Ironworks need to look at the tuyeres, coolers and coal lines round a blast furnace several times a shift. The floor is hot, carries conductive dust and can hold carbon monoxide, so people should go there less. They need a wheeled inspection robot that patrols alone, shows the control room normal and thermal pictures, measures gas and returns to its charger. Classified explosion zones are off its route.

It carries four bought instruments, each up to 70 x 70 x 110 mm and 4 kg in all. The plant's 48 V dock has three sprung contacts standing 60 mm out, at 286, 333 and 380 mm above the floor: plus, pilot and minus. An emergency stop must cut all motion even after one fault. A dead robot must be pushable.

| Need | Target or limit |
|---|---|
| Volume | 50 a year |
| Manufacturing cost | about €25,000, with little tooling |
| Length; height, both in any pose | 1,050 mm; 1,100 mm |
| Width, in any pose | 800 mm |
| Turning on the spot | within a 1.2 m circle |
| Mass | 80 kg |
| Speed; slope | 1 m/s; 15° |
| Floor | ±15 mm uneven, edges of 25 mm, 40 mm clearance |
| Patrol | 5 h at 150 W average |
| Protection; air | IP65; up to 45 °C, plus radiant heat |
| View | all round without unwinding; 25° down to 80° up |
| Camera height; play in aim | at least 650 mm; 0.2° |
| Dock error sideways | ±50 mm |
| Person in its way | no touch, or at most 1 J |
| Service | battery and fuses reached with the upper covers on |

The designer's answer:

**What the furnace floor asks**

1. **Load cases.** I size at the 80 kg limit. A 15° slope asks 80 × 9.81 × sin 15° × 0.1 m / 4 = 5.1 N m at each 200 mm wheel. Each tyre carries 196 N. The hardest case I size for is a kerb struck at 1 m/s, which I estimate at 2.4 kN on one wheel.

**Turning where a person can barely turn**

2. **Four steered, driven wheels.** Steering only the front pair, with the inner wheel at 50°, sweeps a circle of about 2.5 m. Skid steering fits, but its tyres (friction 0.8, so 157 N each) slip across as well as along, which asks 157 N × 285 / 373 × 0.1 m = 12 N m a wheel, over twice what the slope asks. With a 570 mm wheelbase and 480 mm track, wheels set at 50° turn the robot about its middle. The front corners then sweep 1.06 m.

3. **Steering axis through the tyre's middle.** With the axis 60 mm to one side, the 150 N braking force would put 9 N m into the steering, above its 8 N m rating. So the steering housing sits over the tyre, with 5 mm between tyre and steering plate, and a leg goes down inboard. The drives reach 176 mm inboard. The battery stands between them.

4. **Steering drive.** Scrubbing asks about 196 N × 0.8 × 20 mm = 3.1 N m. A 60 W frameless motor and a 100:1 strain wave set give 0.19 × 100 × 0.65 = 12 N m. The set is flat and leaves the axis open, so the wheel's cable runs down the middle and only twists. One crossed roller bearing, 50 x 80 x 13, takes the kerb's 2.4 kN × 137 mm = 330 N m. It is good for 670.

5. **Wheel drive.** A 100 W motor and a 25:1 planetary set give 0.32 × 25 × 0.81 = 6.5 N m. The sprung brake holds 0.6 × 25 = 15 N m. A key through the end cap releases it for pushing.

**Keeping four wheels on a bad floor**

6. **One short arm a corner.** A rigid frame would lift a wheel. A balance beam would cross the battery's place. Each arm is 190 mm long and swings ±5°, or ±16.6 mm at the wheel. The spring gives 13.7 N/mm × 12 mm = 164 N at mid travel and stays compressed at full droop. The arm is symmetrical, so one part serves all corners.

7. **Front arms lead.** A pivot ahead of the front wheels would lie at x = 475, in front of the safety edge. The price is a limit on edges: above about 32 mm, the push on the wheel drives the arm down instead of up.

**Dust that conducts**

8. **One closed tub.** Filters and fans would bring in the dust, so nearly all the electronics sit in a sealed 2 mm aluminium tub and lose their heat through it. Foam gaskets are squeezed by a third against metal spacers, and membranes let the tub and the pods breathe.

9. **Battery from below.** A 48 V, 20 Ah lithium iron phosphate pack holds 960 Wh against 750 needed. It stands on its own gasketed cover and finds a floating plug as it rises. The charging nose has three 138 mm bars and also closes the hatch to the power board's fuses.

**Looking up at tuyeres**

10. **Two pods on one tilt shaft.** Four instruments in one box would put a wide mass in front of the pan axis. Two pods flank the head, with the tilt axis 801 mm up. A slip ring makes the pan endless.

11. **Worm drives.** With 50 mm allowed between the instruments' centre and the tilt axis, they ask 4 × 9.81 × 0.05 = 2 N m. Strain wave drives would need brakes to hold a pose, and the cost aim rules out two more sets. A stepper, a 1.25:1 belt and an 80:1 worm give about 0.2 × 1.25 × 80 × 0.35 = 7 N m, and the 2.4° lead locks itself. A tolerance ring slips at 8 N m, so that a knock spares the teeth.

**People in the way**

12. **Stopping.** Two stop contactors in series cut the wheel and steering drives, and two relays cut the steppers. Lidar, four ultrasonic sensors and a safety edge feed a two-channel controller. An edge of 540 mm, level with the tyres, would leave each steering housing 28 mm outside it, so it is 596 mm long. The controller holds the robot to 1 m/s, and to 0.15 m/s near obstacles and whenever it reverses, crabs or spins.

**Making fifty a year**

- **Frame:** sawn 6063 tube, TIG welded, with milled 6061 spring brackets.
- **Tub, covers, deck:** 5052 sheet, laser cut and bent. Flat end walls are welded in.
- **Housings, arms, legs, head, pods:** 6061, milled or turned. Bearing seats that share a piece are cut in one set-up, and pocket corners suit long cutters.
- **Kingpins:** 7075, turned, for strong threads.
- **Shell:** flame-retardant ABS, 3 mm, vacuum formed over one male tool. The sides lean 14°, which releases it. An injection mould would not pay at 50 a year.
- **Pedestal:** sand-cast A356. Its taper is also its draft.
- **Nose, humps, cowls, slip ring holder:** sintered PA12, without tools. Paint closes the nose's pores.
- **Tyres:** moulded rubber, bonded to turned rims.
- **Worm wheels:** hobbed phosphor bronze on hardened steel worms.
- **Bought:** motors, reducers, bearings, seals, brakes, encoders, instruments, battery, servo drives, computer and safety controller.

**Cables**

- Three cables loop from the tub to each corner: 8 mm for the wheel, 6 mm for the steering motor and 4 mm for its encoder.
- A fixed tube keeps the wheel's cable off the spinning rotor. A channel in the steering plate shields it from the tyre.
- Head cables run inside the hollow pan and tilt shafts.

**Order of assembly**

1. Weld the frame, tub and battery box, coat them and bond in the axles.
2. Build each corner on the bench: bearing, kingpin and leg; then the splines, meshed in the open; then the cap with its motor; last the hub, drive and wheel.
3. Screw an arm with its spring and buffer to each corner, slide the corners on their axles, and fit circlips and bump stops.
4. Fit the electronics and harness.
5. Build lid, covers, pan stage, shell and deck as one top. Fourteen nuts from below hold it.
6. Set the open head on the pan shaft, add the pods, plug in the leads and close it.
7. Fit the nose and battery. Zero the axes and test the stop circuit with the wheels raised.

**Check against the brief**

- **Volume:** met; no process needs more than 50 a year.
- **Cost:** not costed; a full costing against the €25,000 is due before release. The common arm, worm drives, formed shell and sintered parts serve it; the low scanners and side edges still to be added will raise it.
- **Length:** met, 825 mm straight and about 925 mm with wheel drives turned outward; a front one then stands some 20 mm ahead of the safety edge.
- **Height:** met, 923 mm level and 954 mm with the pods 30° down.
- **Width:** met, 600 mm straight and 686 mm with the wheels across; side edges 40 mm deep would make it 686 + 80 = 766 mm.
- **Turning circle:** met, 1.06 m; side edges that end level with the tyres would make it 2 × √(0.385² + 0.383²) = 1.09 m.
- **Mass:** estimated at 60 kg; to be weighed.
- **Speed:** met, 115 rpm gives 1.2 m/s, of which the controller allows 1 m/s.
- **Slope:** met, 6 N m rated against 5.1 at 80 kg; at the estimated 60 kg the slope asks 3.8, which leaves room for rolling resistance.
- **Uneven floor:** to be tested; the arms give ±16.6 mm if the weighed body rides at mid travel. Only bush friction damps the springs.
- **Edges:** 25 mm is inside the 32 mm geometry; grip to be tested. Higher steps must be taken slowly. A kerb at 1 m/s brings the arm to an estimated 220 MPa of its 240 MPa yield; at 1.2 m/s it would bend. A twelfth in hand on an estimated load doesn't show that it holds: before release the arm needs shallower pockets, and the kerb's load must be measured.
- **Clearance:** met, 50 mm under the legs.
- **Patrol:** met by capacity, with a fifth in reserve when new; the battery must be replaced before it falls below 750 / 960 = 78% of that.
- **IP65, 45 °C and radiant heat:** to be tested.
- **Instruments:** met, 2 kg in each pod, whose two ports, 92 mm apart in a case 100 mm wide and 160 mm deep, each take 70 × 70 × 110 mm. A carbon monoxide sensor sits in the front panel; its response is to be tested.
- **View:** met, endless pan, 30° down to 90° up.
- **Camera height:** met, both cameras centred at 847 mm when level, and still above 800 mm at 30° down.
- **Play in aim:** 0.07° from the teeth. Bearings add to it; to be tested.
- **Dock:** met sideways, with bars ±69 mm wide, and in reach: the straight rear tyres stand 23 mm behind the bars, the dock's contacts 60 mm out. The bars sit at the three heights but are only 24 mm high, so contact is to be tested at the weighed body's ride height.
- **Person in its way:** missed for low things, else to be tested. From 1.2 m/s I expect to stop in 0.48 m, with 0.51 m seen. That leaves too little in hand, so the controller holds the robot to 1 m/s, from which it needs at most 0.48 / 1.2 = 0.40 m. The stop down a dusty 15° slope is to be tested. At 0.15 m/s an 80 kg robot carries 0.9 J. Things lower than 120 mm may be missed, and sides and rear have no edge. A fallen person's arm could meet 40 J at 1 m/s. Before release safety scanners must look ahead and astern below 120 mm, as wide as the housings, and safety edges must run outside the tyres at the sides. Their places, their added cost and the scanners' fields at the dock and at the foot of a 15° slope are to be worked out. The model doesn't have these scanners and side edges yet.
- **Emergency stop:** to be tested with single faults; every drive has two switches in series.
- **Pushing when dead:** met with the wheels in line, by four brake releases; turning steered wheels back by hand is to be tested.
- **Service:** met for the battery, with the robot on stands, and for the power board's fuses. The motion board lies under the top, where 2 A fuses that melt would be out of reach, so it has electronic ones, which it resets on command.

design.py (build123d, millimetres) builds the pieces and their assembly, and ends with product, the parts list, where each made piece names the folder of its shop programs. Part 1 of 5:

FILE: design.py
"""Furnace inspection robot: four steered and driven wheels, a faceted shell, and a pan-tilt head with two sensor pods.
+x is ahead. Heights named _Z are above the floor; places named _A lie along a wheel's axle, inboard of the tyre's middle."""

import math
from collections import defaultdict

from build123d import *


# Chassis
WHEELBASE, TRACK, WHEEL_D, TYRE_W = 570, 480, 200, 60
STEER_RANGE, STEER_STOP, ARM_SWING = 95, 100, 5
SHEET, BEND_R, FIT, PRESS, SEAT_PRESS, SEAT_PLAY, RELIEF = 2, 2, 0.04, 0.02, 0.01, 0.02, 0.3

# Frame, of square and rectangular aluminium tube
TUBE, TUBE_WALL, RAIL_H, RAIL_WALL = 25, 1.5, 40, 2
RAIL_Y, LOWER_Z, RAIL_Z, RAIL_REAR, RAIL_FRONT = 115, 158, 277, -250, 400
POST_X, INNER_POST_X, BUMPER_L, EDGE_DEPTH = 205, 67.5, 596, 40  # the bumper is as wide as the steering housings
RAIL_OUT, RAIL_IN = RAIL_Y + TUBE / 2, RAIL_Y - TUBE / 2
RAIL_UNDER, FLOOR_Z = RAIL_Z - RAIL_H / 2, RAIL_Z + RAIL_H / 2
POST_L = RAIL_UNDER - LOWER_Z - TUBE
BOX_X, BOX_Z, BOX_PLAY, BOX_PLATE, BOX_TIE = 80, 90, 3, 3, (90, 16)
BOX_Y = RAIL_IN - BOX_PLAY

# Suspension
PIVOT_X, AXLE_D, AXLE_BORE, AXLE_PLAY, BUSH_D, BUSH_L, BUSH_FLANGE, SHIM_D, SHIM_T = 95, 25, 20, 0.2, 28, 16, 1.5, 35, 1
AXLE_GROUND = AXLE_D - 0.1  # before its chrome; the bushes close as they are pressed in
ARM_L, ARM_H, ARM_T, ARM_HUB, ARM_EYE, ARM_POCKET, ARM_WINDOW = WHEELBASE / 2 - PIVOT_X, 36, 25, 48, 40, 21, (25, 75)
ARM_WINDOW_DEPTH = 10  # shallow, since the wheel stands outboard and twists the arm here
PAD_Y, PAD_W, PAD_HOLES, PAD_SUNK = 62, 84, (32, 9), 9
ARM_Y = TRACK / 2 - PAD_Y
AXLE_CLIP = ARM_Y + BUSH_FLANGE + AXLE_PLAY + SHIM_T
AXLE_L = 2 * round(AXLE_CLIP + 4)
SPRING_D, SPRING_WIRE, SPRING_COILS, SPRING_FITTED, SPRING_FREE, SPRING_SEAT = 30, 3.5, 6, 52, 64, (6.4, 30, 1.5)
BUMP_BUFFER, BUMP_GAP, DROOP_BUFFER, DROOP_GAP, BUFFER_STUD, BUMP_STOP = (20, 25), 10, (25, 20), 10.8, 8, (20, 30)
BUMP_TIP = 14  # the buffer tapers, since it leans inside the spring as the arm swings
BRACKET_W, BRACKET_SPINE, BRACKET_PAD, BRACKET_POCKET, BRACKET_R, BRACKET_Y = 30, 19, 14, (11, 10), 4.5, 181
SPRING_Y, SPRING_Z = ARM_Y - ARM_T / 2, RAIL_Z + ARM_H / 2 + SPRING_SEAT[2]
DROOP_Z = RAIL_Z - ARM_H / 2 - DROOP_GAP - DROOP_BUFFER[1]

# Steering housing and cap
STEER_D, HOUSING_Z, HOUSING_H, CAP_H, BAND_H = 116, 219, 75, 40, 34
LUG_PCD, LUG_D, LUG_T, FLUTES, FLUTE_H = 134, 18, 7, 12, 24
SPLIT_Z = HOUSING_Z + HOUSING_H
# Steering inside
ROOM_D, REGISTER_D, REGISTER_H, CORE_D, POCKET_R = 104, 108, 4, 68, 6.5
HOUSING_ROOM, SEAL_BOSS, STOP_TRACK, CAP_ROOF, PLATE_POCKET = 109, 76, 7, 3, (58, 96, 8)
PLATE_Z, PLATE_T, PLATE_D, PLATE_REBATE, PLATE_SUNK, CHANNEL_W, STOP_R, STOP_D = 205, 12, 104, 2, 6.2, 9, 45, 6
KINGPIN_BEARING, BEARING_SHOULDERS, KINGPIN_SEAL, BEARING_Z = (50, 80, 13), (57, 72), (55, 68, 8), 230  # crossed roller bearing RB 5013
KINGPIN_Z, KINGPIN_L, KINGPIN_PILOT, KINGPIN_PCD, KINGPIN_BORE, KINGPIN_ROOM, KINGPIN_NOTCH, SHOULDER_T = PLATE_Z + PLATE_T, 47, 2, 38, 13, (26, 31), 6, 4
CLAMP_Z, CARRIER_PILOT, CARRIER_FLANGE, CARRIER_PCD, CARRIER_SCREWS, CARRIER_THREAD, RING_PCD = BEARING_Z + KINGPIN_BEARING[2], 2, (98, 5), 89, 8, 12, 58
HOUSING_FLOOR = CLAMP_Z + CARRIER_PILOT - RELIEF - HOUSING_Z  # the carrier's flange stands clear of it, so that its screws clamp the bearing
ENCODER_D, ENCODER_BORE, ENCODER_H, READER_T, READER_Z = 38, 32, 5, 4, CLAMP_Z + CARRIER_PILOT + CARRIER_FLANGE[1]
FLEX_Z, FLEX_D, FLEX_BOSS, FLEX_PCD, GEAR_SCREWS, GEAR_THREAD = KINGPIN_Z + KINGPIN_L, 51, (20, 32, 3), 26, 6, 7  # flat strain wave set, size 20
WAVE_Z, WAVE_H, SPLINE_D, SPLINE_PCD, SPLINE_SEAT = FLEX_Z + 8, 6, 70, 62, 2.5
MOTOR_PLATE_Z, MOTOR_PLATE_T, MOTOR_SCREWS, CAP_RIB = WAVE_Z + WAVE_H / 2, 6, [(0, -46), (0, 46)], 9
MOTOR_PLATE_H = SPLIT_Z + REGISTER_H - MOTOR_PLATE_Z
LEAD_R, LEAD_HOLE, LEAD_Z = 43, 6, READER_Z + READER_T / 2
STEER_BEARING, STEER_ROTOR_L, ROTOR_BORE, STATOR_D, STATOR_L, ROTOR_D = (17, 26, 5), 57, 13, 60, 18, 32
STATOR_Z, ENTRY_Z, ENTRY_D, CAP_SEAT = SPLIT_Z + 8, SPLIT_Z + 14, 10, STEER_BEARING[1] + SEAT_PLAY
GUIDE_D, GUIDE_BORE, GUIDE_L, GUIDE_FLANGE, GUIDE_PROUD, GUIDE_TAPER, GUIDE_SEAL = 12, 10, 72, (20, 2), 5, (10.8, 1.8), (12, 16, 3)
WHEEL_CABLE, STEERING_CABLE, ANGLE_CABLE, BUS_CABLE = 8, 6, 4, 5
STEER_RATIO = 100

# Wheel and leg
RIM_D, RIM_WALL, RIM_LIP, RIM_W, DISC_A, DISC_T = 164, 3.5, 3, 58, -25, 9
SPOKES, SPOKE_W, SPOKE_ROOT, SPOKE_TIP, WINDOW_R = 5, 8, (30, 7), (78, 15), (38, 76, 4.5)
SHOULDER_R, BAND_A, TREAD_DEPTH, TREAD_BLOCKS = 7, 15, 3, 30
LEG_A, LEG_T, LEG_D, LEG_TOP_W, LEG_SCREW_X = 36, 18, 100, 76, 26
LEG_POCKET, LEG_GROOVE = [(3, 55), (39, 43), (34, 86), (3, 86)], (55, 78)
LEG_H = PLATE_Z + PLATE_REBATE - WHEEL_D / 2
DRIVE_D, DRIVE_L, DRIVE_FLANGE, DRIVE_PCD, END_CAP_L = 76, 82, 5, 88, 32
# Wheel drive inside
SPIGOT_D, WHEEL_PCD, HUB_FLANGE, FLANGE_HOLES, HUB_FOOT = 40, 60, (74, 7), (56, 12), 8
HUB_BEARING, HUB_SEAL, HUB_BEARING_A, HUB_SPACER, HUB_PILOT = (20, 42, 12), (25, 35, 7), 2, 12, (50, 2)
CLIP_A, CLIP_T, STUB_D, STUB_END = HUB_BEARING_A + 2 * HUB_BEARING[2] + HUB_SPACER, 1.2, 12, 66
DRIVE_A, GEAR_D, GEAR_L, GEAR_PCD, BULKHEAD_T = LEG_A + LEG_T, 44, 40, 36, 8
GEAR_A = DRIVE_A - 2
DRIVE_BEARING, DRIVE_BEARING_A, WHEEL_STATOR_A = (10, 19, 5), (95, 133), 108
ROTOR_SHAFT_A, ROTOR_END_D = (84, 165), 8
SHIELD_A, SHIELD_T, CAP_PCD, BRAKE_PCD = DRIVE_A + DRIVE_L, 5, 68, 40
BRAKE_A, BRAKE_D, BRAKE_L, PULSE_L = SHIELD_A + SHIELD_T + 2, 46, 16, 7
LEAD_Y, PASSAGE_Y, PASSAGE_D, PASSAGE_L, RELEASE = 26, 29, 10, 46.5, (26, -30)
SOCKET_A, SOCKET_Y, SOCKET_D, SOCKET_BARREL, SOCKET_TAILS, SOCKET_BOSS, CHAMBER_D, DRIVE_PLUG_H = 79, 43, 16, 7, 3, 24, 62, 42
WHEEL_RATIO = 25

# Tub, lid and bridge
TUB_FRONT, TUB_TOP, RIM_Y, RIM_T, END_FLANGE, LID_LIP = 345, 429, 152, 3, 26, 18
GASKET_T, LID_SPACER, COVER_SPACER = 3, (5.3, 10, 2), (4.3, 8, 2)  # the spacers leave the foam squeezed by a third
BATTERY_Z = BOX_Z + BOX_PLATE
BOX_RIM_Z = BATTERY_Z + COVER_SPACER[2]
BOX_WALL_Z = BOX_RIM_Z + BOX_PLATE
LID_Z = TUB_TOP + LID_SPACER[2]
COVER_Z = LID_Z + SHEET
STUD_ROW, END_ROW, HOLD_X, HOLD_Y, COVER_STUD_X, BRIDGE_STUD_X, PANEL_STUD_Y = 143, 15, (-241, -85, 50, 165, 335), (124, 60), (-225, 320), (-160, 0, 130), 95
BRIDGE_T, BRIDGE_X, BRIDGE_Y, BRIDGE_HOLE, BRIDGE_GAP = 3, (-195, 150), 125, 120, (24, 100)
GROMMET_D, SIDE_GROMMET_X, SIDE_GROMMET_Z, END_GROMMET_Z = 20, {-1: -215, 1: 310}, 388, 385
LID_GROMMETS = {"Deck grommet": (-150, 0), "Head grommet": (-60, 0), "Lidar grommet": (123, 0)}
# Each grommet's cables: their diameters, and the radius on which they lie
GROMMETS = {"Wheel grommet": ([WHEEL_CABLE], 0), "Corner grommet": ([ANGLE_CABLE, STEERING_CABLE], 4), "Sensor grommet": ([3] * 5, 5),
            "Deck grommet": ([3.5] * 5, 5), "Head grommet": ([BUS_CABLE, 4, BUS_CABLE], 4.5), "Lidar grommet": ([6, 4], 4)}
VENT, BREAKER, BREAKER_CASE, NECK_THREAD = (30, 325), (-110, 362), (28, 18, 40), 12
# What stands in the tub
BATTERY, BATTERY_R, BATTERY_PLAY, BATTERY_SOCKET, BATTERY_PLUG = (124, 166, 255), 6, 1, (20, 14), (22, 24)
STRAP_W, STRAP_X, FOOT_T, BATTERY_PAD, PAD_X, PAD_T = 60, 88, 3, 20, 42, 4
BATTERY_TOP = BATTERY_Z + BATTERY[2]
STRAP_Z = BATTERY_TOP + 0.7 * PAD_T
INNER_Z = FLOOR_Z + SHEET
SERVO, SERVO_X, SIDE_UNIT_Y = (110, 30, 55), {-1: -175, 1: 270}, 85
SMALL_UNIT, SMALL_UNIT_X, COMPUTER, COMPUTER_X = (70, 30, 55), 152, (112, 124, 52), 268
SERVO_PLUGS = {"wheel": -49, "can": -27, "supply": -5, "steering": 31, "angle": 49}
WHEEL_GROMMET_X = {s: x + s * SERVO_PLUGS["wheel"] for s, x in SERVO_X.items()}
GUARD, GUARD_AT = (90, 70, 18), (-18, 375)  # the safety controller
GUARD_PLUGS = {"power": (-32, 20), "can": (-16, 20), "supply": (0, 20), "fields": (16, 20), "edge": (32, 20),
               "sonar 1": (-32, -10), "sonar 2": (-16, -10), "sonar 3": (16, -10), "sonar 4": (32, -10)}
BOARD_T, STANDOFF_H, SPACER_H, BOARD_MARGIN = 1.6, 12, 6, 5
POWER_BOARD, POWER_X, MOTION_BOARD, MOTION_X, AXIS_BOARD, AXIS_Y = (130, 124), -172, (84, 104), 152, (84, 40), -48
POWER_PLUGS = {"battery": (46, 50), "drive 1": (-44, -50), "drive 2": (-44, 50), "drive 3": (-22, -50), "drive 4": (-22, 50), "charge": (43, -52), "pilot": (26, -42),
               "converter": (26, 50), "stop": (0, -54), "key": (24, -54), "safety": (4, -42), "status": (2, 52)}
MOTION_PLUGS = {"supply": (-34, -37), "status": (-34, -22), "head": (-34, -2), "lamp": (-34, 14), "pan": (-34, 29), "can 1": (-22, -45), "can 2": (-22, 45), "can 3": (0, -45), "can 4": (0, 45),
                "safety": (18, 30), "battery": (20, 45), "gas": (34, -10), "host": (34, 10)}
AXIS_PLUGS = {"bus": (-34, 0), "encoder": (-14, -14), "switch": (0, -14), "lamp": (10, -15), "motor": (34, 0)}

# Shell: its creases on the side as (x, z), and where the flat top ends as (x, y)
TOP_Z, SHELL_WALL, CREASE_R, SIDE_LEAN, WAIST = 555, 3, 8, 14, (215, 445)
TAIL, BOW = (-380, 438), (410, 450)
SIDE_CREASE = [(-353, 446), (-202, 547), (150, 547), (397, 437)]
TOP_REAR, TOP_FRONT = (-205, 160), (240, 62)
SKIRT = [(-356, 440), (-230, 447), (-210, 447), (-70, 338), (150, 338), (247, 439), (267, 439), (400, 431)]
SILL_Z = min(z for _, z in SKIRT)
PLAN = [(TAIL[0], 130), (-346, 236), (394, 236), (BOW[0], 170)]
# Lower covers and nose
COVER_Y, COVER_LEAN, COVER_IN = 207, 6, 129
COVER_WINDOW, COVER_WINDOW_AT = (200, 68, 12), (40, -48)  # behind the shell's skirt
ARCH_Z, NOTCH_Z = 371, 398
FRONT_NOTCH = [(256, ARCH_Z), (264, NOTCH_Z), (296, NOTCH_Z), (304, ARCH_Z)]  # room for the wheel's cable at full bump
REAR_NOTCH = [(-298, NOTCH_Z), (-264, NOTCH_Z), (-256, 380)]  # the same in the sloping edge
COVER_EDGE = [(-340, 416), *REAR_NOTCH, (-150, 335), (-40, 292), (200, 292), (215, 345), (236, ARCH_Z), *FRONT_NOTCH, (335, ARCH_Z), (364, 318), (395, 318)]
PANEL_X, PANEL_Z, PANEL_HOLES, SENSOR_D, SENSOR_L = 398, 309, [(-110, 360), (110, 360), (-36, 360), (36, 360)], 18, 26
PANEL_TOP, PANEL_NOTCH = TUB_TOP - RIM_T - SHEET, 18
REAR_SENSORS = [(-110, 330), (110, 330)]
NOSE_W, NOSE_WALL, NOSE_R = 184, 4, 12
NOSE = [(0, 420), (-76, 420), (-106, 402), (-106, 260), (-76, 238), (0, 225)]
NOSE_X, CONTACT_X = RAIL_REAR - SHEET - COVER_SPACER[2], NOSE[2][0] + 1
CONTACT, CONTACT_Z, CONTACT_PITCH, STUD_Y, STUD_L = (138, 24, 3), 333, 47, 50, 16
# Behind the nose
HATCH, HATCH_Z, HATCH_RIB, NOSE_EAR = (144, 96, 8), 358.5, 28, (16, 7)
NOSE_SCREWS = [(y, HATCH_Z + z) for y in (-100, 100) for z in (-50, 50)]
STUD_SEAL, STUD_GROOVE, STUD_BOSS, SUMP, SUMP_X, DRAIN_D = (4, 2), (9, 1.5), (14, 5), 12, -10, 6
# Deck
DECK_EDGE = [(-200, 57), (-282, 57), (-282, 147), (-40, 147), (150, 66)]
HUMP_FOOT, HUMP_TIP, HUMP_TOE, HUMP_SCREW = -319, -211, 1.5, (-270, 36)
HUMP_Y, HUMP_W = (DECK_EDGE[1][1] + DECK_EDGE[2][1]) / 2, DECK_EDGE[2][1] - DECK_EDGE[1][1]
BUTTON, BUTTON_HOLE, ANTENNA, LAMP = (-250, 116), 22.3, (-178, 92), (-66, -104)
DECK_SCREWS = [(x, s * y) for x, y in ((-180, 32), (-110, 104), (60, 84)) for s in (-1, 1)]
SHELL_SCREW, SHELL_TAB = (40, 150), (20, 158)
SHELL_SCREWS = [(SHELL_SCREW[0], s * SHELL_SCREW[1]) for s in (-1, 1)]
LIDAR_X, LIDAR_D, LIDAR_H, LIDAR_PCD, MOUNT_D, MOUNT_H, MOUNT_FLOOR = 185, 88, 60, 68, 102, 20, 10
LIDAR_CAP_D, LIDAR_CAP_H, LIDAR_CAP_T, LIDAR_PLUG = 96, 17, 4, (-58, 18)
BRIDGE_Z = TOP_Z - SHELL_WALL

# Pedestal and head: the head's own -y is where it looks
PAN_X, PAN_POSE, TILT_Y, TILT_Z, TILT_RANGE = -60, -11, 70, 801, (-30, 90)
FOOT, CROWN, PEDESTAL_H, PEDESTAL_R, BASE_T = (150, 156), (104, 116), 133, 8, 10
PEDESTAL_Z = BRIDGE_Z + BASE_T
NECK_Z, NECK_D, BOSS_T, HUB_L, HUB_D = PEDESTAL_Z + PEDESTAL_H, 72, 8, 29, 98
HEAD_Z, HEAD_PLATE, HEAD_L = NECK_Z + BOSS_T + HUB_L, 6, 144
HEAD_X, HEAD_FRONT, HEAD_BACK, HEAD_BEVEL, TEST_PORT = 75, -75, 125, (30, 15), (20, 818)
POD, POD_R, POD_L, POD_FACE, POD_BACK = (100, 190), 16, 160, 9, 6
POD_X = HEAD_X + BOSS_T + HUB_L + POD[0] / 2
PORT_Y, PORT_RING, GLASS_D, GLASS_T, APERTURE = 46, 80, 66, 4, 56
COWL, COWL_BACK, COWL_SCREW, COWL_SEAT, DRAIN_W = (76, 46, 27), 133, (12, 14), 5, 2.5
# Head inside
PEDESTAL_WALL, CROWN_T, FOOT_SCREW, COLUMN_D = 5, 8, (58, 61), 20
HEAD_WALL, SIDE_WALL, POD_WALL, SCREW_PORT, PORT_THREAD = 3, 6, 2.5, 6, 12
ROOM_R, HEAD_PAD_Y, POD_PAD_W, ROOF_PAD = 10.5, 6, 52, (8, 9.5)
SEAM_FOAM, SEAM_W, SEAM_SHIM = 1.5, 6, (4.1, 8, 1)  # the shims leave the foam squeezed by a third
SEAM = SEAM_SHIM[2]
HOUSING_FOOT = HEAD_Z + HEAD_PLATE + SEAM
COLLAR_D, COLLAR_T, COLLAR_Z, FINGER, TILT_STOP_R, TILT_PIN, OVERRUN = 44, 10, ENCODER_H, (48, 12), 43, (8, 14), 5
COLLAR_NOSE, FINGER_TIP, BREATHER_X = 2, 18, -15
HEAD_PORTS = [(s * x, y) for x, y in ((55, -55), (48, 118)) for s in (-1, 1)]
POD_PORTS = [(a * 41, b * 86) for a in (-1, 1) for b in (-1, 1)]
SENSOR_SCREW, SENSOR_FLANGE = 31, (70, 3)
POD_SENSORS = {"Thermal camera": (-1, 1, 80), "Laser gas detector": (-1, -1, 100), "Zoom camera": (1, 1, 110), "Flood lamp": (1, -1, 70)}  # pod, upper or lower port, length
NET_SWITCH, NET_SWITCH_AT, NET_PLUGS = (64, 30, 22), (-36, 19), [-24, -12, 0, 12, 24]
SHAFT_D, SHAFT_BODY, SHAFT_BORE, FLAT, FLAT_L, HEAD_BEARING, HEAD_SEAL = 25, 28, 18, 1, 10, (25, 37, 7), (30, 37, 4)
BARREL_D, BOSS_SUNK, HUB_PCD, HUB_PILOT_D, HUB_SCREW, HUB_GRIP = 46, 3.5, 56, 36, 7, 10
PAN_SHAFT_Z, PAN_SHAFT_L, TILT_SHAFT_L, SLOT = 542, 188, 228, (-32, 40, 9)
SLIP_Z, SLIP_PCD, SLIP_STUB, HOLDER_T, PAN_LEADS = 537.5, 35, (10, 14), 7, [(-52, 0), (31, 0)]
HOLDER_D, HOLDER_PCD, HOLDER_RIM, HOLDER_RING = 73, 97, (89, 5), (78, 2)
# Worm drive of pan and tilt, about its wheel
MODULE, TEETH, WORM_D, WORM_L, WHEEL_W, WHEEL_HUB, WHEEL_HOLES, BACKLASH = 1, 80, 23.5, 18, 8, (40, 4), (10, 57, 13), 0.05
WORM_Y, LEAD_ANGLE = (MODULE * TEETH + WORM_D) / 2, math.degrees(math.atan(MODULE / WORM_D))
WHEEL_OUTSIDE, THROAT_R, HOB_R = MODULE * (TEETH + 3), WORM_D / 2 - MODULE, WORM_D / 2 + 1.25 * MODULE
WORM_BEARING, WORM_ENDS, WORM_BORE, WORM_HUB, CLUTCH = (8, 16, 5), (-37, 48), 10, (20, 8), (34, 10)
SLEEVE_D, SLEEVE_COLLAR, SLEEVE_GROOVE, SLEEVE_CLIP_T = 32, (42, 10), (30.3, 1.6), 1.5  # groove to DIN 471
CHEEK_X, CHEEK_T, CHEEK_H, SEAT_DROP, SEAT_T, SEAT_W, SEAT_SCREWS = 24, 8, (13, 26), 26, 8, 23, (14, WORM_Y)
SEAT_Y = WORM_Y - SEAT_W / 2, WORM_Y + SEAT_W / 2
STEPPER_AT, STEPPER, STEPPER_L, STEPPER_HOLES, STEPPER_THREAD, STEPPER_SUNK = (37, 36), 42, 40, 31, 4.5, 2  # NEMA 17
PULLEY_TEETH, BELT_PITCH, BELT_W, PULLEY_X = (32, 40), 2, 6, 34.2

# Fasteners by their size
PITCH = {3: 0.5, 4: 0.7, 5: 0.8, 6: 1, 8: 1.25}
CLEARANCE = {3: 3.4, 4: 4.5, 5: 5.5, 6: 6.6, 8: 9}
COUNTERBORE = {3: 6, 4: 8, 5: 10, 6: 11}
CAP_HEAD = {3: (5.5, 2.5), 4: (7, 3), 5: (8.5, 4), 6: (10, 5)}
BUTTON_HEAD = {3: (5.7, 2), 4: (7.6, 2.5), 6: (10.5, 4)}
CLINCH = {3: (4.2, 6.3, 1.5), 4: (5.4, 7.9, 2)}
BLIND_NUT = 10, 6  # length and depth of thread
BONDED_SEAL, WASHER_M4 = (4.1, 7.2, 1), (4.3, 9, 0.8)

X, Y, Z = Vector(1, 0, 0), Vector(0, 1, 0), Vector(0, 0, 1)
UP, DOWN = (Align.CENTER, Align.CENTER, Align.MIN), (Align.CENTER, Align.CENTER, Align.MAX)
SIDES = (-1, 1)


# ---------------------------------------------------------------- Patterns, sketches and holes

def tan(degrees):
    return math.tan(math.radians(degrees))


def polar(radius, degrees):
    return radius * math.cos(math.radians(degrees)), radius * math.sin(math.radians(degrees))


def at(points, z):
    return [(x, y, z) for x, y in points]


def circle_of(count, diameter, z, start=45):
    return at([polar(diameter / 2, start + 360 * k / count) for k in range(count)], z)


def corners(x, y, centre=(0, 0)):
    return [(centre[0] + a * x, centre[1] + b * y) for a in SIDES for b in SIDES]


def both_sides(half):
    """An outline from its half on +y."""
    return [*half, *((x, -y, *r) for x, y, *r in reversed(half))]


def cable_holes(name):
    """Where the cables pass the grommet of that name."""
    cables, radius = GROMMETS[name]
    return [p[:2] for p in circle_of(len(cables), 2 * radius, 0, 0)]


def facing(points, way):
    return [Location(Plane(p, z_dir=way)) for p in points]


def board_holes(size, centre=(0, 0)):
    return corners(size[0] / 2 - BOARD_MARGIN, size[1] / 2 - BOARD_MARGIN, centre)


def unit_screws(size, centre, spread=0):
    return sorted(set(corners(size[0] / 2 + 5, spread, centre)))


def outline(plane, points):
    """A polygon; a third number rounds that corner."""
    with BuildSketch(plane) as sketch:
        Polygon(*(p[:2] for p in points), align=None)
        for x, y, *radius in points:
            if radius:
                fillet(sketch.vertices().sort_by_distance((x, y, 0))[0], radius[0])
    return sketch.sketch


def half_section(*steps):
    """Half the section of a round piece, as (diameter, z); a third number chamfers that corner."""
    spots, points = [Vector(d / 2, z) for d, z, *_ in steps], []
    for k, (here, step) in enumerate(zip(spots, steps)):
        near = spots[k - 1], spots[(k + 1) % len(spots)]
        points += [here + (p - here).normalized() * step[2] for p in near] if len(step) > 2 else [here]
    return outline(Plane.XZ, [(p.X, p.Y) for p in points])


def bent_section(plane, middle, thickness=SHEET, radius=BEND_R):
    """The section of a bent sheet along its middle line."""
    spots, sides = [Vector(p) for p in middle], {1: [], -1: []}
    ways = [(b - a).normalized() for a, b in zip(spots, spots[1:])]
    for here, a, b in zip(spots, [ways[0], *ways], [*ways, ways[-1]]):
        turn = a.cross(b).Z
        for side, points in sides.items():
            p = here + Z.cross(a + b) * (side * thickness / 2 / (1 + a.dot(b)))
            points.append((p.X, p.Y) if abs(turn) < 1e-6 else (p.X, p.Y, radius + thickness * (turn * side < 0)))
    return outline(plane, sides[1] + sides[-1][::-1])


def drill(points, way, diameter, depth):
    """Holes into a face that looks toward way."""
    with Locations(facing(points, way)):
        Cylinder(diameter / 2, depth, align=DOWN, mode=Mode.SUBTRACT)


def tap(points, way, size, depth):
    """Blind threads, drilled three pitches deeper."""
    drill(points, way, size, depth)
    drill(points, way, size - PITCH[size], depth + 3 * PITCH[size])


def counterbore(points, way, size, sunk, depth):
    drill(points, way, CLEARANCE[size], depth)
    drill(points, way, COUNTERBORE[size], sunk)


def lead_in(point, way, diameter, size=0.5):
    with Locations(facing([point], way)):
        Cone(diameter / 2 - size / 2, diameter / 2 + size, 1.5 * size, align=DOWN, mode=Mode.SUBTRACT)


def block(x, y, z, mode=Mode.ADD):
    """A box between the given limits."""
    with Locations((sum(x) / 2, sum(y) / 2, sum(z) / 2)):
        Box(*(abs(b - a) for a, b in (x, y, z)), mode=mode)


def level(z):
    return Plane.XY.offset(z)


def ring(bore, outside, length, edge=0.0):
    cut = (edge,) if edge else ()
    with BuildPart() as part:
        revolve(half_section((bore, 0, *cut), (outside, 0, *cut), (outside, length, *cut), (bore, length, *cut)), Axis.Z)
    return part.part


# ---------------------------------------------------------------- Frame

def tube(height, wall, length, mitred=False):
    """A tube along x about its middle; mitres are long on +y."""
    with BuildPart() as part:
        with BuildSketch(Plane.YZ):
            Rectangle(TUBE, height)
            Rectangle(TUBE - 2 * wall, height - 2 * wall, mode=Mode.SUBTRACT)
        extrude(amount=length / 2 + TUBE / 2 * mitred, both=True)
        for s in SIDES * mitred:
            split(bisect_by=Plane((s * length / 2, 0, 0), z_dir=(s, -1, 0)), keep=Keep.BOTTOM)
    return part.part


def make_upper_rail():
    with BuildPart() as rail:
        add(tube(RAIL_H, RAIL_WALL, RAIL_FRONT - RAIL_REAR))
        drill([(s * PIVOT_X - (RAIL_FRONT + RAIL_REAR) / 2, TUBE / 2, 0) for s in SIDES], Y, AXLE_D, TUBE)
    return rail.part


def make_lower_rail():
    return tube(TUBE, TUBE_WALL, 2 * POST_X, mitred=True)


def make_cross_member():
    return tube(TUBE, TUBE_WALL, 2 * RAIL_Y, mitred=True)


def make_post():
    return tube(TUBE, TUBE_WALL, POST_L)


def make_bumper():
    return tube(TUBE, TUBE_WALL, BUMPER_L)


def make_spring_bracket():
    """Its spine, an I in section, lies on post, rail and tub."""
    low, high, reach, (pocket_w, pocket_depth) = DROOP_Z - RAIL_Z, SPRING_Z + SPRING_FITTED - RAIL_Z, BRACKET_Y - RAIL_OUT, BRACKET_POCKET
    shape = [(0, low - BRACKET_PAD), (reach, low - BRACKET_PAD, 3), (reach, low), (BRACKET_SPINE, low, BRACKET_R), (BRACKET_SPINE, high, BRACKET_R), (reach, high),
             (reach, high + BRACKET_PAD, 3), (0, high + BRACKET_PAD)]
    with BuildPart() as bracket:
        extrude(outline(Plane.YZ, shape), BRACKET_W / 2, both=True)
        for s in SIDES:
            with BuildSketch(Plane.YZ.offset(s * BRACKET_W / 2)):
                with Locations((BRACKET_SPINE / 2, (low + high) / 2)):
                    SlotOverall(high - low, pocket_w, rotation=90)
            extrude(amount=-s * pocket_depth, mode=Mode.SUBTRACT)
        for z, thread in ((low, 6), (high + BRACKET_PAD, BUMP_STOP[0])):
            drill([(0, SPRING_Y - RAIL_OUT, z)], Z, thread, BRACKET_PAD)
    return bracket.part


def make_battery_box():
    """One half of the walls."""
    x, y = BOX_X - SHEET / 2, BOX_Y - SHEET / 2
    with BuildPart() as box:
        extrude(bent_section(Plane.XY, [(x, 0), (x, y), (-x, y), (-x, 0)]), FLOOR_Z - BOX_WALL_Z, dir=Z)
    return box.part


BOX_SCREWS = corners(BOX_X - 7, 50) + corners(40, BOX_Y - 7)


def battery_way():
    with BuildSketch() as way:
        RectangleRounded(*(side + 2 * BATTERY_PLAY for side in BATTERY[:2]), BATTERY_R + BATTERY_PLAY)
    return way.sketch


def box_plate(thickness, hole, is_open=False):
    with BuildPart() as plate:
        with BuildSketch():
            RectangleRounded(2 * BOX_X, 2 * BOX_Y, BEND_R + SHEET)
        extrude(amount=thickness)
        drill(at(BOX_SCREWS, 0), -Z, hole, thickness)
        if is_open:
            extrude(battery_way(), thickness, mode=Mode.SUBTRACT)
    return plate.part


def make_box_rim():
    return box_plate(BOX_PLATE, CLINCH[4][0], is_open=True)


def make_box_gasket():
    return box_plate(GASKET_T, COVER_SPACER[1] - RELIEF, is_open=True)


def make_battery_cover():
    """The battery stands on it, and is lowered out of the box with it."""
    return box_plate(BOX_PLATE, CLEARANCE[4])


def make_box_tie():
    """Lies on a lower rail, and is pushed against the box before it is welded: it takes up the play of both weldments."""
    with BuildPart() as tie:
        Box(*BOX_TIE, BOX_PLATE, align=UP)
    return tie.part


UNIT_SCREWS = [p for s in SIDES for size, x in ((SERVO, SERVO_X[-1]), (SERVO, SERVO_X[1]), (SMALL_UNIT, SMALL_UNIT_X)) for p in unit_screws(size, (x, s * SIDE_UNIT_Y))]
UNIT_SCREWS += unit_screws(COMPUTER, (COMPUTER_X, 0), 45)
GUARD_SCREWS = [Vector(x, RAIL_OUT, z) for x, z in unit_screws(GUARD, GUARD_AT)]
STRAP_STUDS = [(s * STRAP_X, 0) for s in SIDES]
STANDOFFS = board_holes(POWER_BOARD, (POWER_X, 0)) + board_holes(MOTION_BOARD, (MOTION_X, 0))
# Studs in the lid: those that stand up take covers and bridge; those that hang down hold all this on the tub. The front panel hangs under the tub's rim.
COVER_STUDS, BRIDGE_STUDS, HOLD_STUDS = ([(x, s * STUD_ROW) for x in row for s in SIDES] for row in (COVER_STUD_X, BRIDGE_STUD_X, HOLD_X))
HOLD_STUDS += [(x, s * y) for x, y in zip((RAIL_REAR - END_ROW, TUB_FRONT + END_ROW), HOLD_Y) for s in SIDES]
PANEL_STUDS = [(TUB_FRONT + END_ROW, s * PANEL_STUD_Y) for s in SIDES]
TUB_H = TUB_TOP - RIM_T - FLOOR_Z


def make_tub():
    """The closed room for the electrics, which it also cools."""
    half = [(RAIL_OUT - SHEET / 2, SHEET / 2), (RAIL_OUT - SHEET / 2, TUB_H)]
    with BuildPart() as tub:
        extrude(bent_section(Plane.YZ.offset(RAIL_REAR), [(-y, z) for y, z in half[::-1]] + half), TUB_FRONT - RAIL_REAR, dir=X)
        extrude(battery_way(), SHEET, mode=Mode.SUBTRACT)
        for points, d in ((STANDOFFS, CLINCH[3][0]), (UNIT_SCREWS, CLINCH[4][0]), (STRAP_STUDS, 5)):
            drill(at(points, SHEET), Z, d, SHEET)
        drill([(x, RAIL_OUT, SIDE_GROMMET_Z - FLOOR_Z) for x in (*SIDE_GROMMET_X.values(), *WHEEL_GROMMET_X.values())], Y, GROMMET_D, 2 * RAIL_OUT)
        drill([p - Z * FLOOR_Z for p in GUARD_SCREWS], Y, CLINCH[4][0], SHEET)
    return tub.part


def tub_end(holes):
    """An end wall; holes as (y, z, diameter)."""
    with BuildPart() as end:
        block((0, SHEET), (-RAIL_OUT, RAIL_OUT), (0, TUB_H))
        for y, z, d in holes:
            drill([(SHEET, y, z - FLOOR_Z)], X, d, SHEET)
    return end.part


def make_tub_front():
    return tub_end([(0, END_GROMMET_Z, GROMMET_D), (*VENT, NECK_THREAD + 0.5)])


def hatch():
    with BuildSketch(Plane.YZ) as opening:
        with Locations((0, HATCH_Z)):
            RectangleRounded(*HATCH)
    return opening.sketch


def make_tub_rear():
    """Through its hatch a hand reaches the power board's fuses."""
    with BuildPart() as end:
        add(tub_end([(*p, CLINCH[4][0]) for p in NOSE_SCREWS] + [(*p, SENSOR_D + 0.5) for p in REAR_SENSORS] + [(-BREAKER[0], BREAKER[1], NECK_THREAD + 0.5)]))
        extrude(Pos(0, 0, -FLOOR_Z) * hatch(), SHEET, mode=Mode.SUBTRACT)
    return end.part


def lid_outline(hole, is_open=False):
    with BuildSketch() as sketch:
        add(outline(Plane.XY, both_sides([(RAIL_REAR - END_FLANGE, RAIL_OUT, 3), (RAIL_REAR, RIM_Y, 3), (TUB_FRONT, RIM_Y, 3), (TUB_FRONT + END_FLANGE, RAIL_OUT, 3)])))
        with Locations(HOLD_STUDS):
            Circle(hole / 2, mode=Mode.SUBTRACT)
        if is_open:
            with Locations(((RAIL_REAR + TUB_FRONT) / 2, 0)):
                RectangleRounded(TUB_FRONT - RAIL_REAR, 2 * (RAIL_OUT - SHEET), 2, mode=Mode.SUBTRACT)
    return sketch.sketch


def make_tub_rim():
    """One unbroken face for the gasket."""
    with BuildPart() as rim:
        extrude(lid_outline(CLEARANCE[6], is_open=True), RIM_T)
        drill(at(PANEL_STUDS, RIM_T), Z, 5, RIM_T)
    return rim.part


def make_lid_gasket():
    with BuildPart() as gasket:
        extrude(lid_outline(LID_SPACER[1] - RELIEF, is_open=True), GASKET_T)  # its holes grip the spacers
    return gasket.part


def make_lid():
    """A lip stiffens its rear edge, where the nose leaves no room for nuts."""
    rear = RAIL_REAR - END_FLANGE
    lip = rear - BEND_R - SHEET / 2 - 2
    with BuildPart() as lid:
        extrude(lid_outline(5), SHEET)
        extrude(bent_section(Plane.XZ, [(rear + 2, SHEET / 2), (lip, SHEET / 2), (lip, LID_LIP)]), RAIL_OUT - 6, both=True)
        drill(at(COVER_STUDS + BRIDGE_STUDS, SHEET), Z, 5, SHEET)
        drill(at(LID_GROMMETS.values(), SHEET), Z, GROMMET_D, SHEET)
    return lid.part


def make_battery_strap():
    """Stays in the tub and carries the battery's plug."""
    x, high = BATTERY[0] / 2 + BATTERY_PLAY + SHEET / 2, STRAP_Z - INNER_Z + SHEET / 2
    half = [(x, high), (x, SHEET / 2), (STRAP_X + 9, SHEET / 2)]
    with BuildPart() as strap:
        extrude(bent_section(Plane.XZ, [(-x, z) for x, z in half[::-1]] + half), STRAP_W / 2, both=True)
        drill(at(STRAP_STUDS, SHEET), Z, CLEARANCE[5], SHEET)
        drill([(0, 0, high + SHEET / 2)], Z, BUTTON_HOLE, SHEET)
    return strap.part


def make_battery_pad():
    with BuildPart() as pad:
        with BuildSketch():
            RectangleRounded(BATTERY_PAD, STRAP_W, 3)
        extrude(amount=PAD_T)
    return pad.part


PAN_SCREWS = corners(*FOOT_SCREW, (PAN_X, 0))
LIDAR_SCREWS = [(LIDAR_X + x, y) for x, y, _ in circle_of(3, LIDAR_PCD, 0, 0)]
LIDAR_LEADS = [(LIDAR_X + LIDAR_PLUG[0], 0), (LIDAR_X, 0)]
ANTENNAS, BUTTONS = ([(x, s * y) for s in SIDES] for x, y in (ANTENNA, BUTTON))
BRIDGE_H = BRIDGE_Z - COVER_Z - SHEET


def make_bridge():
    """Carries the shell, the pedestal and, on its tongue, the lidar."""
    y, t, (tab_w, reach) = BRIDGE_Y - BRIDGE_T / 2, BRIDGE_T, SHELL_TAB
    tab, root = [SHELL_SCREW[0] + s * tab_w / 2 for s in SIDES], BRIDGE_Y - 3 * t
    half = [(y, BRIDGE_H - t / 2), (y, t / 2), (RIM_Y, t / 2)]
    with BuildPart() as bridge:
        extrude(bent_section(Plane.YZ.offset(BRIDGE_X[0]), [(-y, z) for y, z in half[::-1]] + half, t, t), BRIDGE_X[1] - BRIDGE_X[0], dir=X)
        with BuildSketch(level(BRIDGE_H - t)):
            SlotCenterToCenter(2 * LIDAR_X, MOUNT_D - 6)
            Rectangle(2 * BRIDGE_X[1], MOUNT_D, mode=Mode.SUBTRACT)
            split(bisect_by=Plane.YZ)
        extrude(amount=t)
        for s in SIDES:  # in a gap of each wall, a flat tab holds the shell's shoulder
            block(BRIDGE_GAP, (s * root, s * RIM_Y), (0, BRIDGE_H), Mode.SUBTRACT)
            block(tab, (s * root, s * reach), (BRIDGE_H - t, BRIDGE_H))
        for points, d in (([(PAN_X, 0)], BRIDGE_HOLE), (PAN_SCREWS, CLEARANCE[6]), (LIDAR_SCREWS, CLEARANCE[4]), (DECK_SCREWS + SHELL_SCREWS, CLINCH[4][0]),
                          (ANTENNAS + [LAMP], 18), (LIDAR_LEADS, ENTRY_D)):
            drill(at(points, BRIDGE_H), Z, d, t)
        drill(at(BRIDGE_STUDS, t), Z, 6, t)
        with BuildSketch(Plane.XZ):
            with Locations((-95, BRIDGE_H / 2)):
                RectangleRounded(150, 72, 14)
        extrude(amount=RIM_Y, both=True, mode=Mode.SUBTRACT)
    return bridge.part


# ---------------------------------------------------------------- Covers

def side_y(z):
    return WAIST[0] + (WAIST[1] - z) * tan(SIDE_LEAN)


def facet(a, b, c):
    normal = (Vector(b) - Vector(a)).cross(Vector(c) - Vector(a))
    return Plane(a, z_dir=normal if normal.Z > 0 else -normal)


def shell_form(inset):
    """The faceted body of which the shell is the skin, so far under its outer face."""
    facets = [facet((x, 0, z), (top, 0, TOP_Z), (top, 1, TOP_Z)) for (x, z), top in ((TAIL, TOP_REAR[0]), (BOW, TOP_FRONT[0]))]
    for s in SIDES:
        rear, shoulder, peak, front = ((x, s * side_y(z), z) for x, z in SIDE_CREASE)
        top_rear, top_front = ((x, s * y, TOP_Z) for x, y in (TOP_REAR, TOP_FRONT))
        facets += [facet(rear, shoulder, front), facet(shoulder, peak, top_rear), facet(rear, shoulder, top_rear), facet(peak, front, top_front)]
    with BuildPart() as form:
        block((TAIL[0] - 20, BOW[0] + 20), (-TRACK, TRACK), (SILL_Z - 20, TOP_Z - CREASE_R))
        for plane in facets:
            split(bisect_by=plane.offset(-CREASE_R), keep=Keep.BOTTOM)
        offset(amount=CREASE_R - inset, kind=Kind.ARC)
    return form.part


def deck_openings(play):
    """What stands through shell and deck: the pedestal, and the lidar with its plug."""
    with BuildSketch() as sketch:
        with Locations((PAN_X, 0)):
            RectangleRounded(FOOT[0] + 2 * play, FOOT[1] + 2 * play, PEDESTAL_R + play)
        with Locations((LIDAR_X, 0)):
            Circle(MOUNT_D / 2 + play)
        with Locations((LIDAR_X + LIDAR_PLUG[0] / 2, 0)):
            SlotCenterToCenter(-LIDAR_PLUG[0], LIDAR_PLUG[1] + 2 * play)
    return sketch.sketch


SHELL_HOLES = [(DECK_SCREWS, 6), (SHELL_SCREWS, 5), (ANTENNAS + [LAMP], 18), (BUTTONS, 38)]


def make_shell():
    with BuildPart() as shell:
        add(shell_form(0))
        add(shell_form(SHELL_WALL), mode=Mode.SUBTRACT)
        extrude(outline(Plane.XY, both_sides([*PLAN[:2], (0, TRACK), *PLAN[2:]])), TOP_Z + 1, dir=Z, mode=Mode.INTERSECT)
        below = [(TAIL[0], 0), (TAIL[0], 420), (SKIRT[0][0] - 12, 420), *SKIRT, (BOW[0], SKIRT[-1][1]), (BOW[0], 0)]
        extrude(outline(Plane.XZ, below), TRACK, both=True, mode=Mode.SUBTRACT)
        extrude(deck_openings(1.5), TOP_Z + 1, mode=Mode.SUBTRACT)
        for points, d in SHELL_HOLES:
            drill(at(points, TOP_Z), Z, d, 60)
    return shell.part


HUMP_SCREWS = [(HUMP_SCREW[0], s * HUMP_Y + t * HUMP_SCREW[1]) for s in SIDES for t in SIDES]


def make_deck():
    with BuildPart() as deck:
        extrude(outline(Plane.XY, both_sides([(x, y, 4) for x, y in DECK_EDGE])), SHEET, dir=Z)
        extrude(deck_openings(1), SHEET, mode=Mode.SUBTRACT)
        for points, d in ((DECK_SCREWS, CLEARANCE[4]), (HUMP_SCREWS, CLEARANCE[3]), (BUTTONS, BUTTON_HOLE), (ANTENNAS + [LAMP], 8.5)):
            drill(at(points, SHEET), Z, d, SHEET)
    return deck.part


def make_hump():
    """Fills the wedge between the rear slope and an arm of the deck, round a button."""
    rear, wall, slope = DECK_EDGE[1][0], 3, (TOP_Z - TAIL[1]) / (TOP_REAR[0] - TAIL[0])
    foot, tip = ((x, (x - TOP_REAR[0]) * slope + 0.8) for x in (HUMP_FOOT, HUMP_TIP))
    with BuildPart() as hump:
        extrude(outline(Plane.XZ, [foot, tip, (HUMP_TIP, 0), (rear, 0)]), HUMP_W / 2, both=True)
        fillet([e for e in hump.edges() if abs(e.center().X - (rear + HUMP_FOOT) / 2) < 1], 4)
        room = [(HUMP_FOOT + wall, foot[1] - 2), (HUMP_TIP - 4, foot[1] - 2), (HUMP_TIP - 4, 0), (rear + wall + 1, 0)]
        extrude(outline(Plane.XZ, room), HUMP_W / 2 - wall, both=True, mode=Mode.SUBTRACT)
        for s in SIDES:
            block((rear + wall, HUMP_SCREW[0] + 5), (s * (HUMP_SCREW[1] - 5), s * (HUMP_W / 2 - 2)), (-12, 0))
        drill([(HUMP_SCREW[0], s * HUMP_SCREW[1], 0) for s in SIDES], Z, 2.3, 12)
        split(bisect_by=Plane.YZ.offset(HUMP_FOOT + HUMP_TOE))  # its toe ends in a land
    return hump.part


def cover_y(z):
    return COVER_Y - (COVER_Z - z) * tan(COVER_LEAN)


def make_left_cover():
    """Its flange lies on the lid; its wall leans in, and is cut away over the steering housings."""
    low, rear, front = min(z for _, z in COVER_EDGE), COVER_EDGE[0][0], COVER_EDGE[-1][0]
    middle = [(COVER_IN, SHEET / 2), (cover_y(COVER_Z + SHEET / 2) - SHEET / 2, SHEET / 2), (cover_y(low - 5) - SHEET / 2, low - 5 - COVER_Z)]
    wall = Plane((0, COVER_Y, 0), x_dir=X, z_dir=(0, -1, tan(COVER_LEAN)))
    edge = [(x, (z - COVER_Z) * math.hypot(1, tan(COVER_LEAN))) for x, z in COVER_EDGE]
    with BuildPart() as cover:
        extrude(bent_section(Plane.YZ.offset(rear), middle), front - rear, dir=X)
        extrude(outline(wall, [(rear, -200), edge[0], *((*p, 5) for p in edge[1:-1]), edge[-1], (front, -200)]), 2 * SHEET, both=True, mode=Mode.SUBTRACT)
        with BuildSketch(wall):
            with Locations(COVER_WINDOW_AT):
                RectangleRounded(*COVER_WINDOW)
        extrude(amount=2 * SHEET, both=True, mode=Mode.SUBTRACT)
        drill([(x, STUD_ROW, SHEET) for x in COVER_STUD_X + BRIDGE_STUD_X], Z, CLEARANCE[5], SHEET)
    return cover.part


def make_right_cover():
    return mirror(make_left_cover(), Plane.XZ)


def make_front_panel():
    """Closes the bow under the shell, and holds the sensors that look ahead. It stays on the tub when the top is lifted."""
    x, root, neck = PANEL_X - SHEET / 2, TUB_FRONT + 7, COVER_IN - 2
    half = [(cover_y(PANEL_Z), PANEL_Z - PANEL_TOP, 4), (cover_y(PANEL_TOP - 6), -6, 2), (neck, -6), (neck, SHEET + 1)]
    with BuildPart() as panel:
        extrude(bent_section(Plane.XZ, [(root, SHEET / 2), (x, SHEET / 2), (x, PANEL_Z - PANEL_TOP)]), COVER_Y, both=True)
        extrude(outline(Plane.YZ, [(-y, z, *r) for y, z, *r in half[::-1]] + half), PANEL_X + 1, dir=X, mode=Mode.INTERSECT)
        with BuildSketch():
            with Locations([(root, s * HOLD_Y[1]) for s in SIDES]):
                SlotCenterToCenter(2 * (TUB_FRONT + END_ROW - root), PANEL_NOTCH)
        extrude(amount=SHEET, mode=Mode.SUBTRACT)
        drill(at(PANEL_STUDS, SHEET), Z, CLEARANCE[5], SHEET)
        drill([(PANEL_X, y, z - PANEL_TOP) for y, z in PANEL_HOLES], X, SENSOR_D + 0.5, SHEET)
    return panel.part


CONTACTS = [CONTACT_Z + k * CONTACT_PITCH for k in (1, 0, -1)]
CONTACT_STUDS = [(s * STUD_Y, z) for z in CONTACTS for s in SIDES]


def nose_ears():
    with BuildSketch(Plane.YZ) as ears:
        with Locations([(y - math.copysign(NOSE_EAR[0] / 2, y), z) for y, z in NOSE_SCREWS]):
            SlotCenterToCenter(NOSE_EAR[0], NOSE_EAR[0])
    return ears.sketch

def make_nose():
    """Holds the charging contacts, insulated, behind the tub. A rib keeps its sill flat on the gasket; what condenses in it runs to a valve in its sump."""
    w, face, (top, low), side = NOSE_WALL, NOSE[2][0], (NOSE[0][1], NOSE[-1][1]), NOSE_W / 2 - NOSE_R + 2
    sill, half = HATCH_Z - HATCH[1] / 2, SUMP / 2
    room = [(-w, top - w), (NOSE[1][0] + 1, top - w), (face + w, NOSE[2][1] - 2), (face + w, NOSE[3][1] + 2), (NOSE[4][0] + 2, NOSE[4][1] + w), (-w, low + w + 1)]
    with BuildPart() as nose:
        extrude(outline(Plane.XZ, [NOSE[0], *((*p, NOSE_R + 4) for p in NOSE[1:-1]), NOSE[-1]]), NOSE_W / 2, both=True)
        fillet([e for e in nose.edges() if abs(abs(e.center().Y) - NOSE_W / 2) < 0.01 and e.center().X < -1], NOSE_R)
        extrude(nose_ears(), NOSE_EAR[1], dir=-X)
        block((SUMP_X - half - w, 0), (-half - w, half + w), (low, low + w))
        extrude(outline(Plane.XZ, [room[0], *((*p, NOSE_R) for p in room[1:-1]), room[-1]]), side, both=True, mode=Mode.SUBTRACT)
        block((face + NOSE_R, -HATCH_RIB), (w - NOSE_W / 2, NOSE_W / 2 - w), (NOSE[3][1] + w, NOSE[2][1] - w), Mode.SUBTRACT)
        block((-HATCH_RIB, -w), (-side, side), (sill - w, sill))
        extrude(hatch(), w, dir=-X, mode=Mode.SUBTRACT)
        block((SUMP_X - half, SUMP_X + half), (-half, half), (low + w, low + 3 * w), Mode.SUBTRACT)
        drill([(SUMP_X, 0, low)], -Z, DRAIN_D, w)
        drill([(0, y, z) for y, z in NOSE_SCREWS], X, CLEARANCE[4], NOSE_EAR[1])
        studs = [(CONTACT_X, y, z) for y, z in CONTACT_STUDS]
        with Locations(facing(studs, X)):
            Cylinder(STUD_BOSS[0] / 2, STUD_BOSS[1], align=UP)
        for z in CONTACTS:
            block((face, CONTACT_X), (-CONTACT[0] / 2 - 0.4, CONTACT[0] / 2 + 0.4), (z - CONTACT[1] / 2 - 0.4, z + CONTACT[1] / 2 + 0.4), Mode.SUBTRACT)
        drill(studs, -X, *STUD_GROOVE)
        drill(studs, -X, CLEARANCE[4], STUD_BOSS[1])
    return nose.part


def make_nose_gasket():
    with BuildPart() as gasket:
        block((0, GASKET_T), (-NOSE_W / 2, NOSE_W / 2), (FLOOR_Z, NOSE[0][1]))
        extrude(nose_ears(), GASKET_T, dir=X)
        extrude(hatch(), GASKET_T, dir=X, mode=Mode.SUBTRACT)
        drill([(0, y, z) for y, z in NOSE_SCREWS], -X, COVER_SPACER[1] - RELIEF, GASKET_T)
    return gasket.part


def make_contact():
    with BuildPart() as contact:
        with BuildSketch():
            RectangleRounded(*CONTACT[:2], 2)
        extrude(amount=CONTACT[2])
        drill([(s * STUD_Y, 0, CONTACT[2]) for s in SIDES], Z, 4, CONTACT[2])
    return contact.part


def make_lidar_mount():
    seat = LIDAR_D + 0.5
    with BuildPart() as mount:
        revolve(half_section((44, 0), (MOUNT_D, 0, 0.5), (MOUNT_D, MOUNT_H, 2), (seat, MOUNT_H, 0.5), (seat, MOUNT_FLOOR), (44, MOUNT_FLOOR)), Axis.Z)
        drill(circle_of(3, LIDAR_PCD, MOUNT_FLOOR, 0), Z, CLEARANCE[4], MOUNT_FLOOR)
        block((-MOUNT_D, -30), (-LIDAR_PLUG[1] / 2 - 1, LIDAR_PLUG[1] / 2 + 1), (MOUNT_FLOOR, MOUNT_H), Mode.SUBTRACT)
    return mount.part


def make_lidar_cap():
    """Keeps dust and radiant heat off the lidar."""
    seat, under = LIDAR_D + 0.2, LIDAR_CAP_H - LIDAR_CAP_T
    with BuildPart() as cap:
        revolve(half_section((seat, 0, 0.5), (LIDAR_CAP_D, 0, 0.5), (LIDAR_CAP_D, LIDAR_CAP_H, 2), (0, LIDAR_CAP_H), (0, under), (seat, under)), Axis.Z)
    return cap.part


# ---------------------------------------------------------------- Suspension

def make_axle():
    """A circlip at each end keeps an arm on."""
    d, (groove_d, groove_w) = AXLE_GROUND, GROOVE
    half = [(d, AXLE_CLIP), (groove_d, AXLE_CLIP), (groove_d, AXLE_CLIP + groove_w), (d, AXLE_CLIP + groove_w), (d, AXLE_L / 2, 1), (AXLE_BORE, AXLE_L / 2, 0.5)]
    with BuildPart() as axle:
        revolve(half_section(*both_sides(half)), Axis.Z)
    return axle.part


def make_arm():
    """From its pivot along x; z points inboard. Turned over, it serves all four corners."""
    spring_x, end = POST_X - PIVOT_X, ARM_L + PAD_W / 2
    with BuildPart() as arm:
        extrude(outline(Plane.XY, both_sides([(0, -ARM_EYE / 2), (ARM_WINDOW[1], -ARM_EYE / 2, 20), (spring_x - SPRING_D / 2 - 3, -ARM_H / 2, 20), (end, -ARM_H / 2, 4)])), ARM_T)
        Cylinder(ARM_EYE / 2, ARM_HUB, align=UP)
        for x, length, height, depth in ((sum(ARM_WINDOW) / 2, ARM_WINDOW[1] - ARM_WINDOW[0], ARM_EYE, ARM_WINDOW_DEPTH), (ARM_L, 44, ARM_H, ARM_POCKET)):
            with BuildSketch(level(ARM_T)):
                with Locations((x, 0)):
                    RectangleRounded(length, height - 10, POCKET_R)
            extrude(amount=-depth, mode=Mode.SUBTRACT)
        drill([(0, 0, ARM_HUB)], Z, BUSH_D, ARM_HUB)
        lead_in((0, 0, ARM_HUB), Z, BUSH_D)
        lead_in((0, 0, 0), -Z, BUSH_D)
        counterbore(at(corners(*PAD_HOLES, (ARM_L, 0)), ARM_T), Z, 6, PAD_SUNK, ARM_T)
        for s in SIDES:
            tap([(spring_x, s * ARM_H / 2, ARM_T / 2)], Y * s, 6, 8)
    return arm.part


def make_spring():
    return ring(SPRING_D - 2 * SPRING_WIRE, SPRING_D, SPRING_FITTED)


# ---------------------------------------------------------------- Steering, about the kingpin; +y is inboard

def lugged_outline(plane, pad=False):
    with BuildSketch(plane) as sketch:
        Circle(STEER_D / 2)
        for angle in (45, 135):
            SlotCenterToCenter(LUG_PCD, LUG_D, rotation=angle)
        if pad:
            Rectangle(PAD_W, PAD_Y, align=(Align.CENTER, Align.MIN))
        offset(amount=POCKET_R + 2)
        offset(amount=-POCKET_R - 2)
    return sketch.sketch


def carrier_screws(z):
    return circle_of(CARRIER_SCREWS, CARRIER_PCD, z, 180 / CARRIER_SCREWS)


def make_steering_housing():
    """One bore takes the kingpin's bearing and the spline carrier's pilot. The encoder's cable leaves inboard, under the arm."""
    floor, seat, band, bore = HOUSING_FLOOR, BEARING_Z - HOUSING_Z, HOUSING_H - BAND_H, KINGPIN_BEARING[1] - SEAT_PRESS
    lip, rib = seat - 1 - KINGPIN_SEAL[2], STEER_STOP + math.degrees(math.asin(STOP_D / STOP_R))
    with BuildPart() as housing:
        Cylinder(STEER_D / 2, band, align=UP, rotation=(0, 0, 45))
        chamfer(housing.edges().sort_by(Axis.Z)[0], 3)
        extrude(lugged_outline(level(band), pad=True), BAND_H)
        drill(circle_of(FLUTES, STEER_D + 14, 0, 0), -Z, 18, FLUTE_H)
        revolve(half_section((0, 0), (KINGPIN_SEAL[0] + 4, 0), (KINGPIN_SEAL[0] + 4, lip), (KINGPIN_SEAL[1], lip), (KINGPIN_SEAL[1], seat - 1), (BEARING_SHOULDERS[1], seat - 1),
                             (BEARING_SHOULDERS[1], seat), (bore, seat), (bore, floor), (HOUSING_ROOM, floor), (HOUSING_ROOM, HOUSING_H),
                             (0, HOUSING_H)), Axis.Z, mode=Mode.SUBTRACT)
        for z, d, size in ((seat - 1, KINGPIN_SEAL[1], 0.5), (floor, bore, 0.3), (HOUSING_H, HOUSING_ROOM, 0.5)):
            lead_in((0, 0, z), Z, d, size)
        with BuildSketch() as pockets:  # the two ribs between them stop the steering
            Circle(ROOM_D / 2)
            Circle(SEAL_BOSS / 2, mode=Mode.SUBTRACT)
            for s in SIDES:
                Rectangle(STEER_D, STOP_D, rotation=s * rib - 90, align=(Align.MIN, Align.CENTER), mode=Mode.SUBTRACT)
            fillet(pockets.vertices().filter_by(lambda v: v.Y > 1), POCKET_R)
        extrude(amount=STOP_TRACK, mode=Mode.SUBTRACT)
        tap(carrier_screws(floor), Z, 4, CARRIER_THREAD)
        tap(circle_of(4, LUG_PCD, HOUSING_H), Z, 5, 12)
        tap([(x, PAD_Y, z) for x, z in corners(*PAD_HOLES, (0, RAIL_Z - HOUSING_Z))], Y, 6, 11)
        drill([(0, STEER_D / 2, LEAD_Z - HOUSING_Z)], Y, ENTRY_D, 6)
    return housing.part
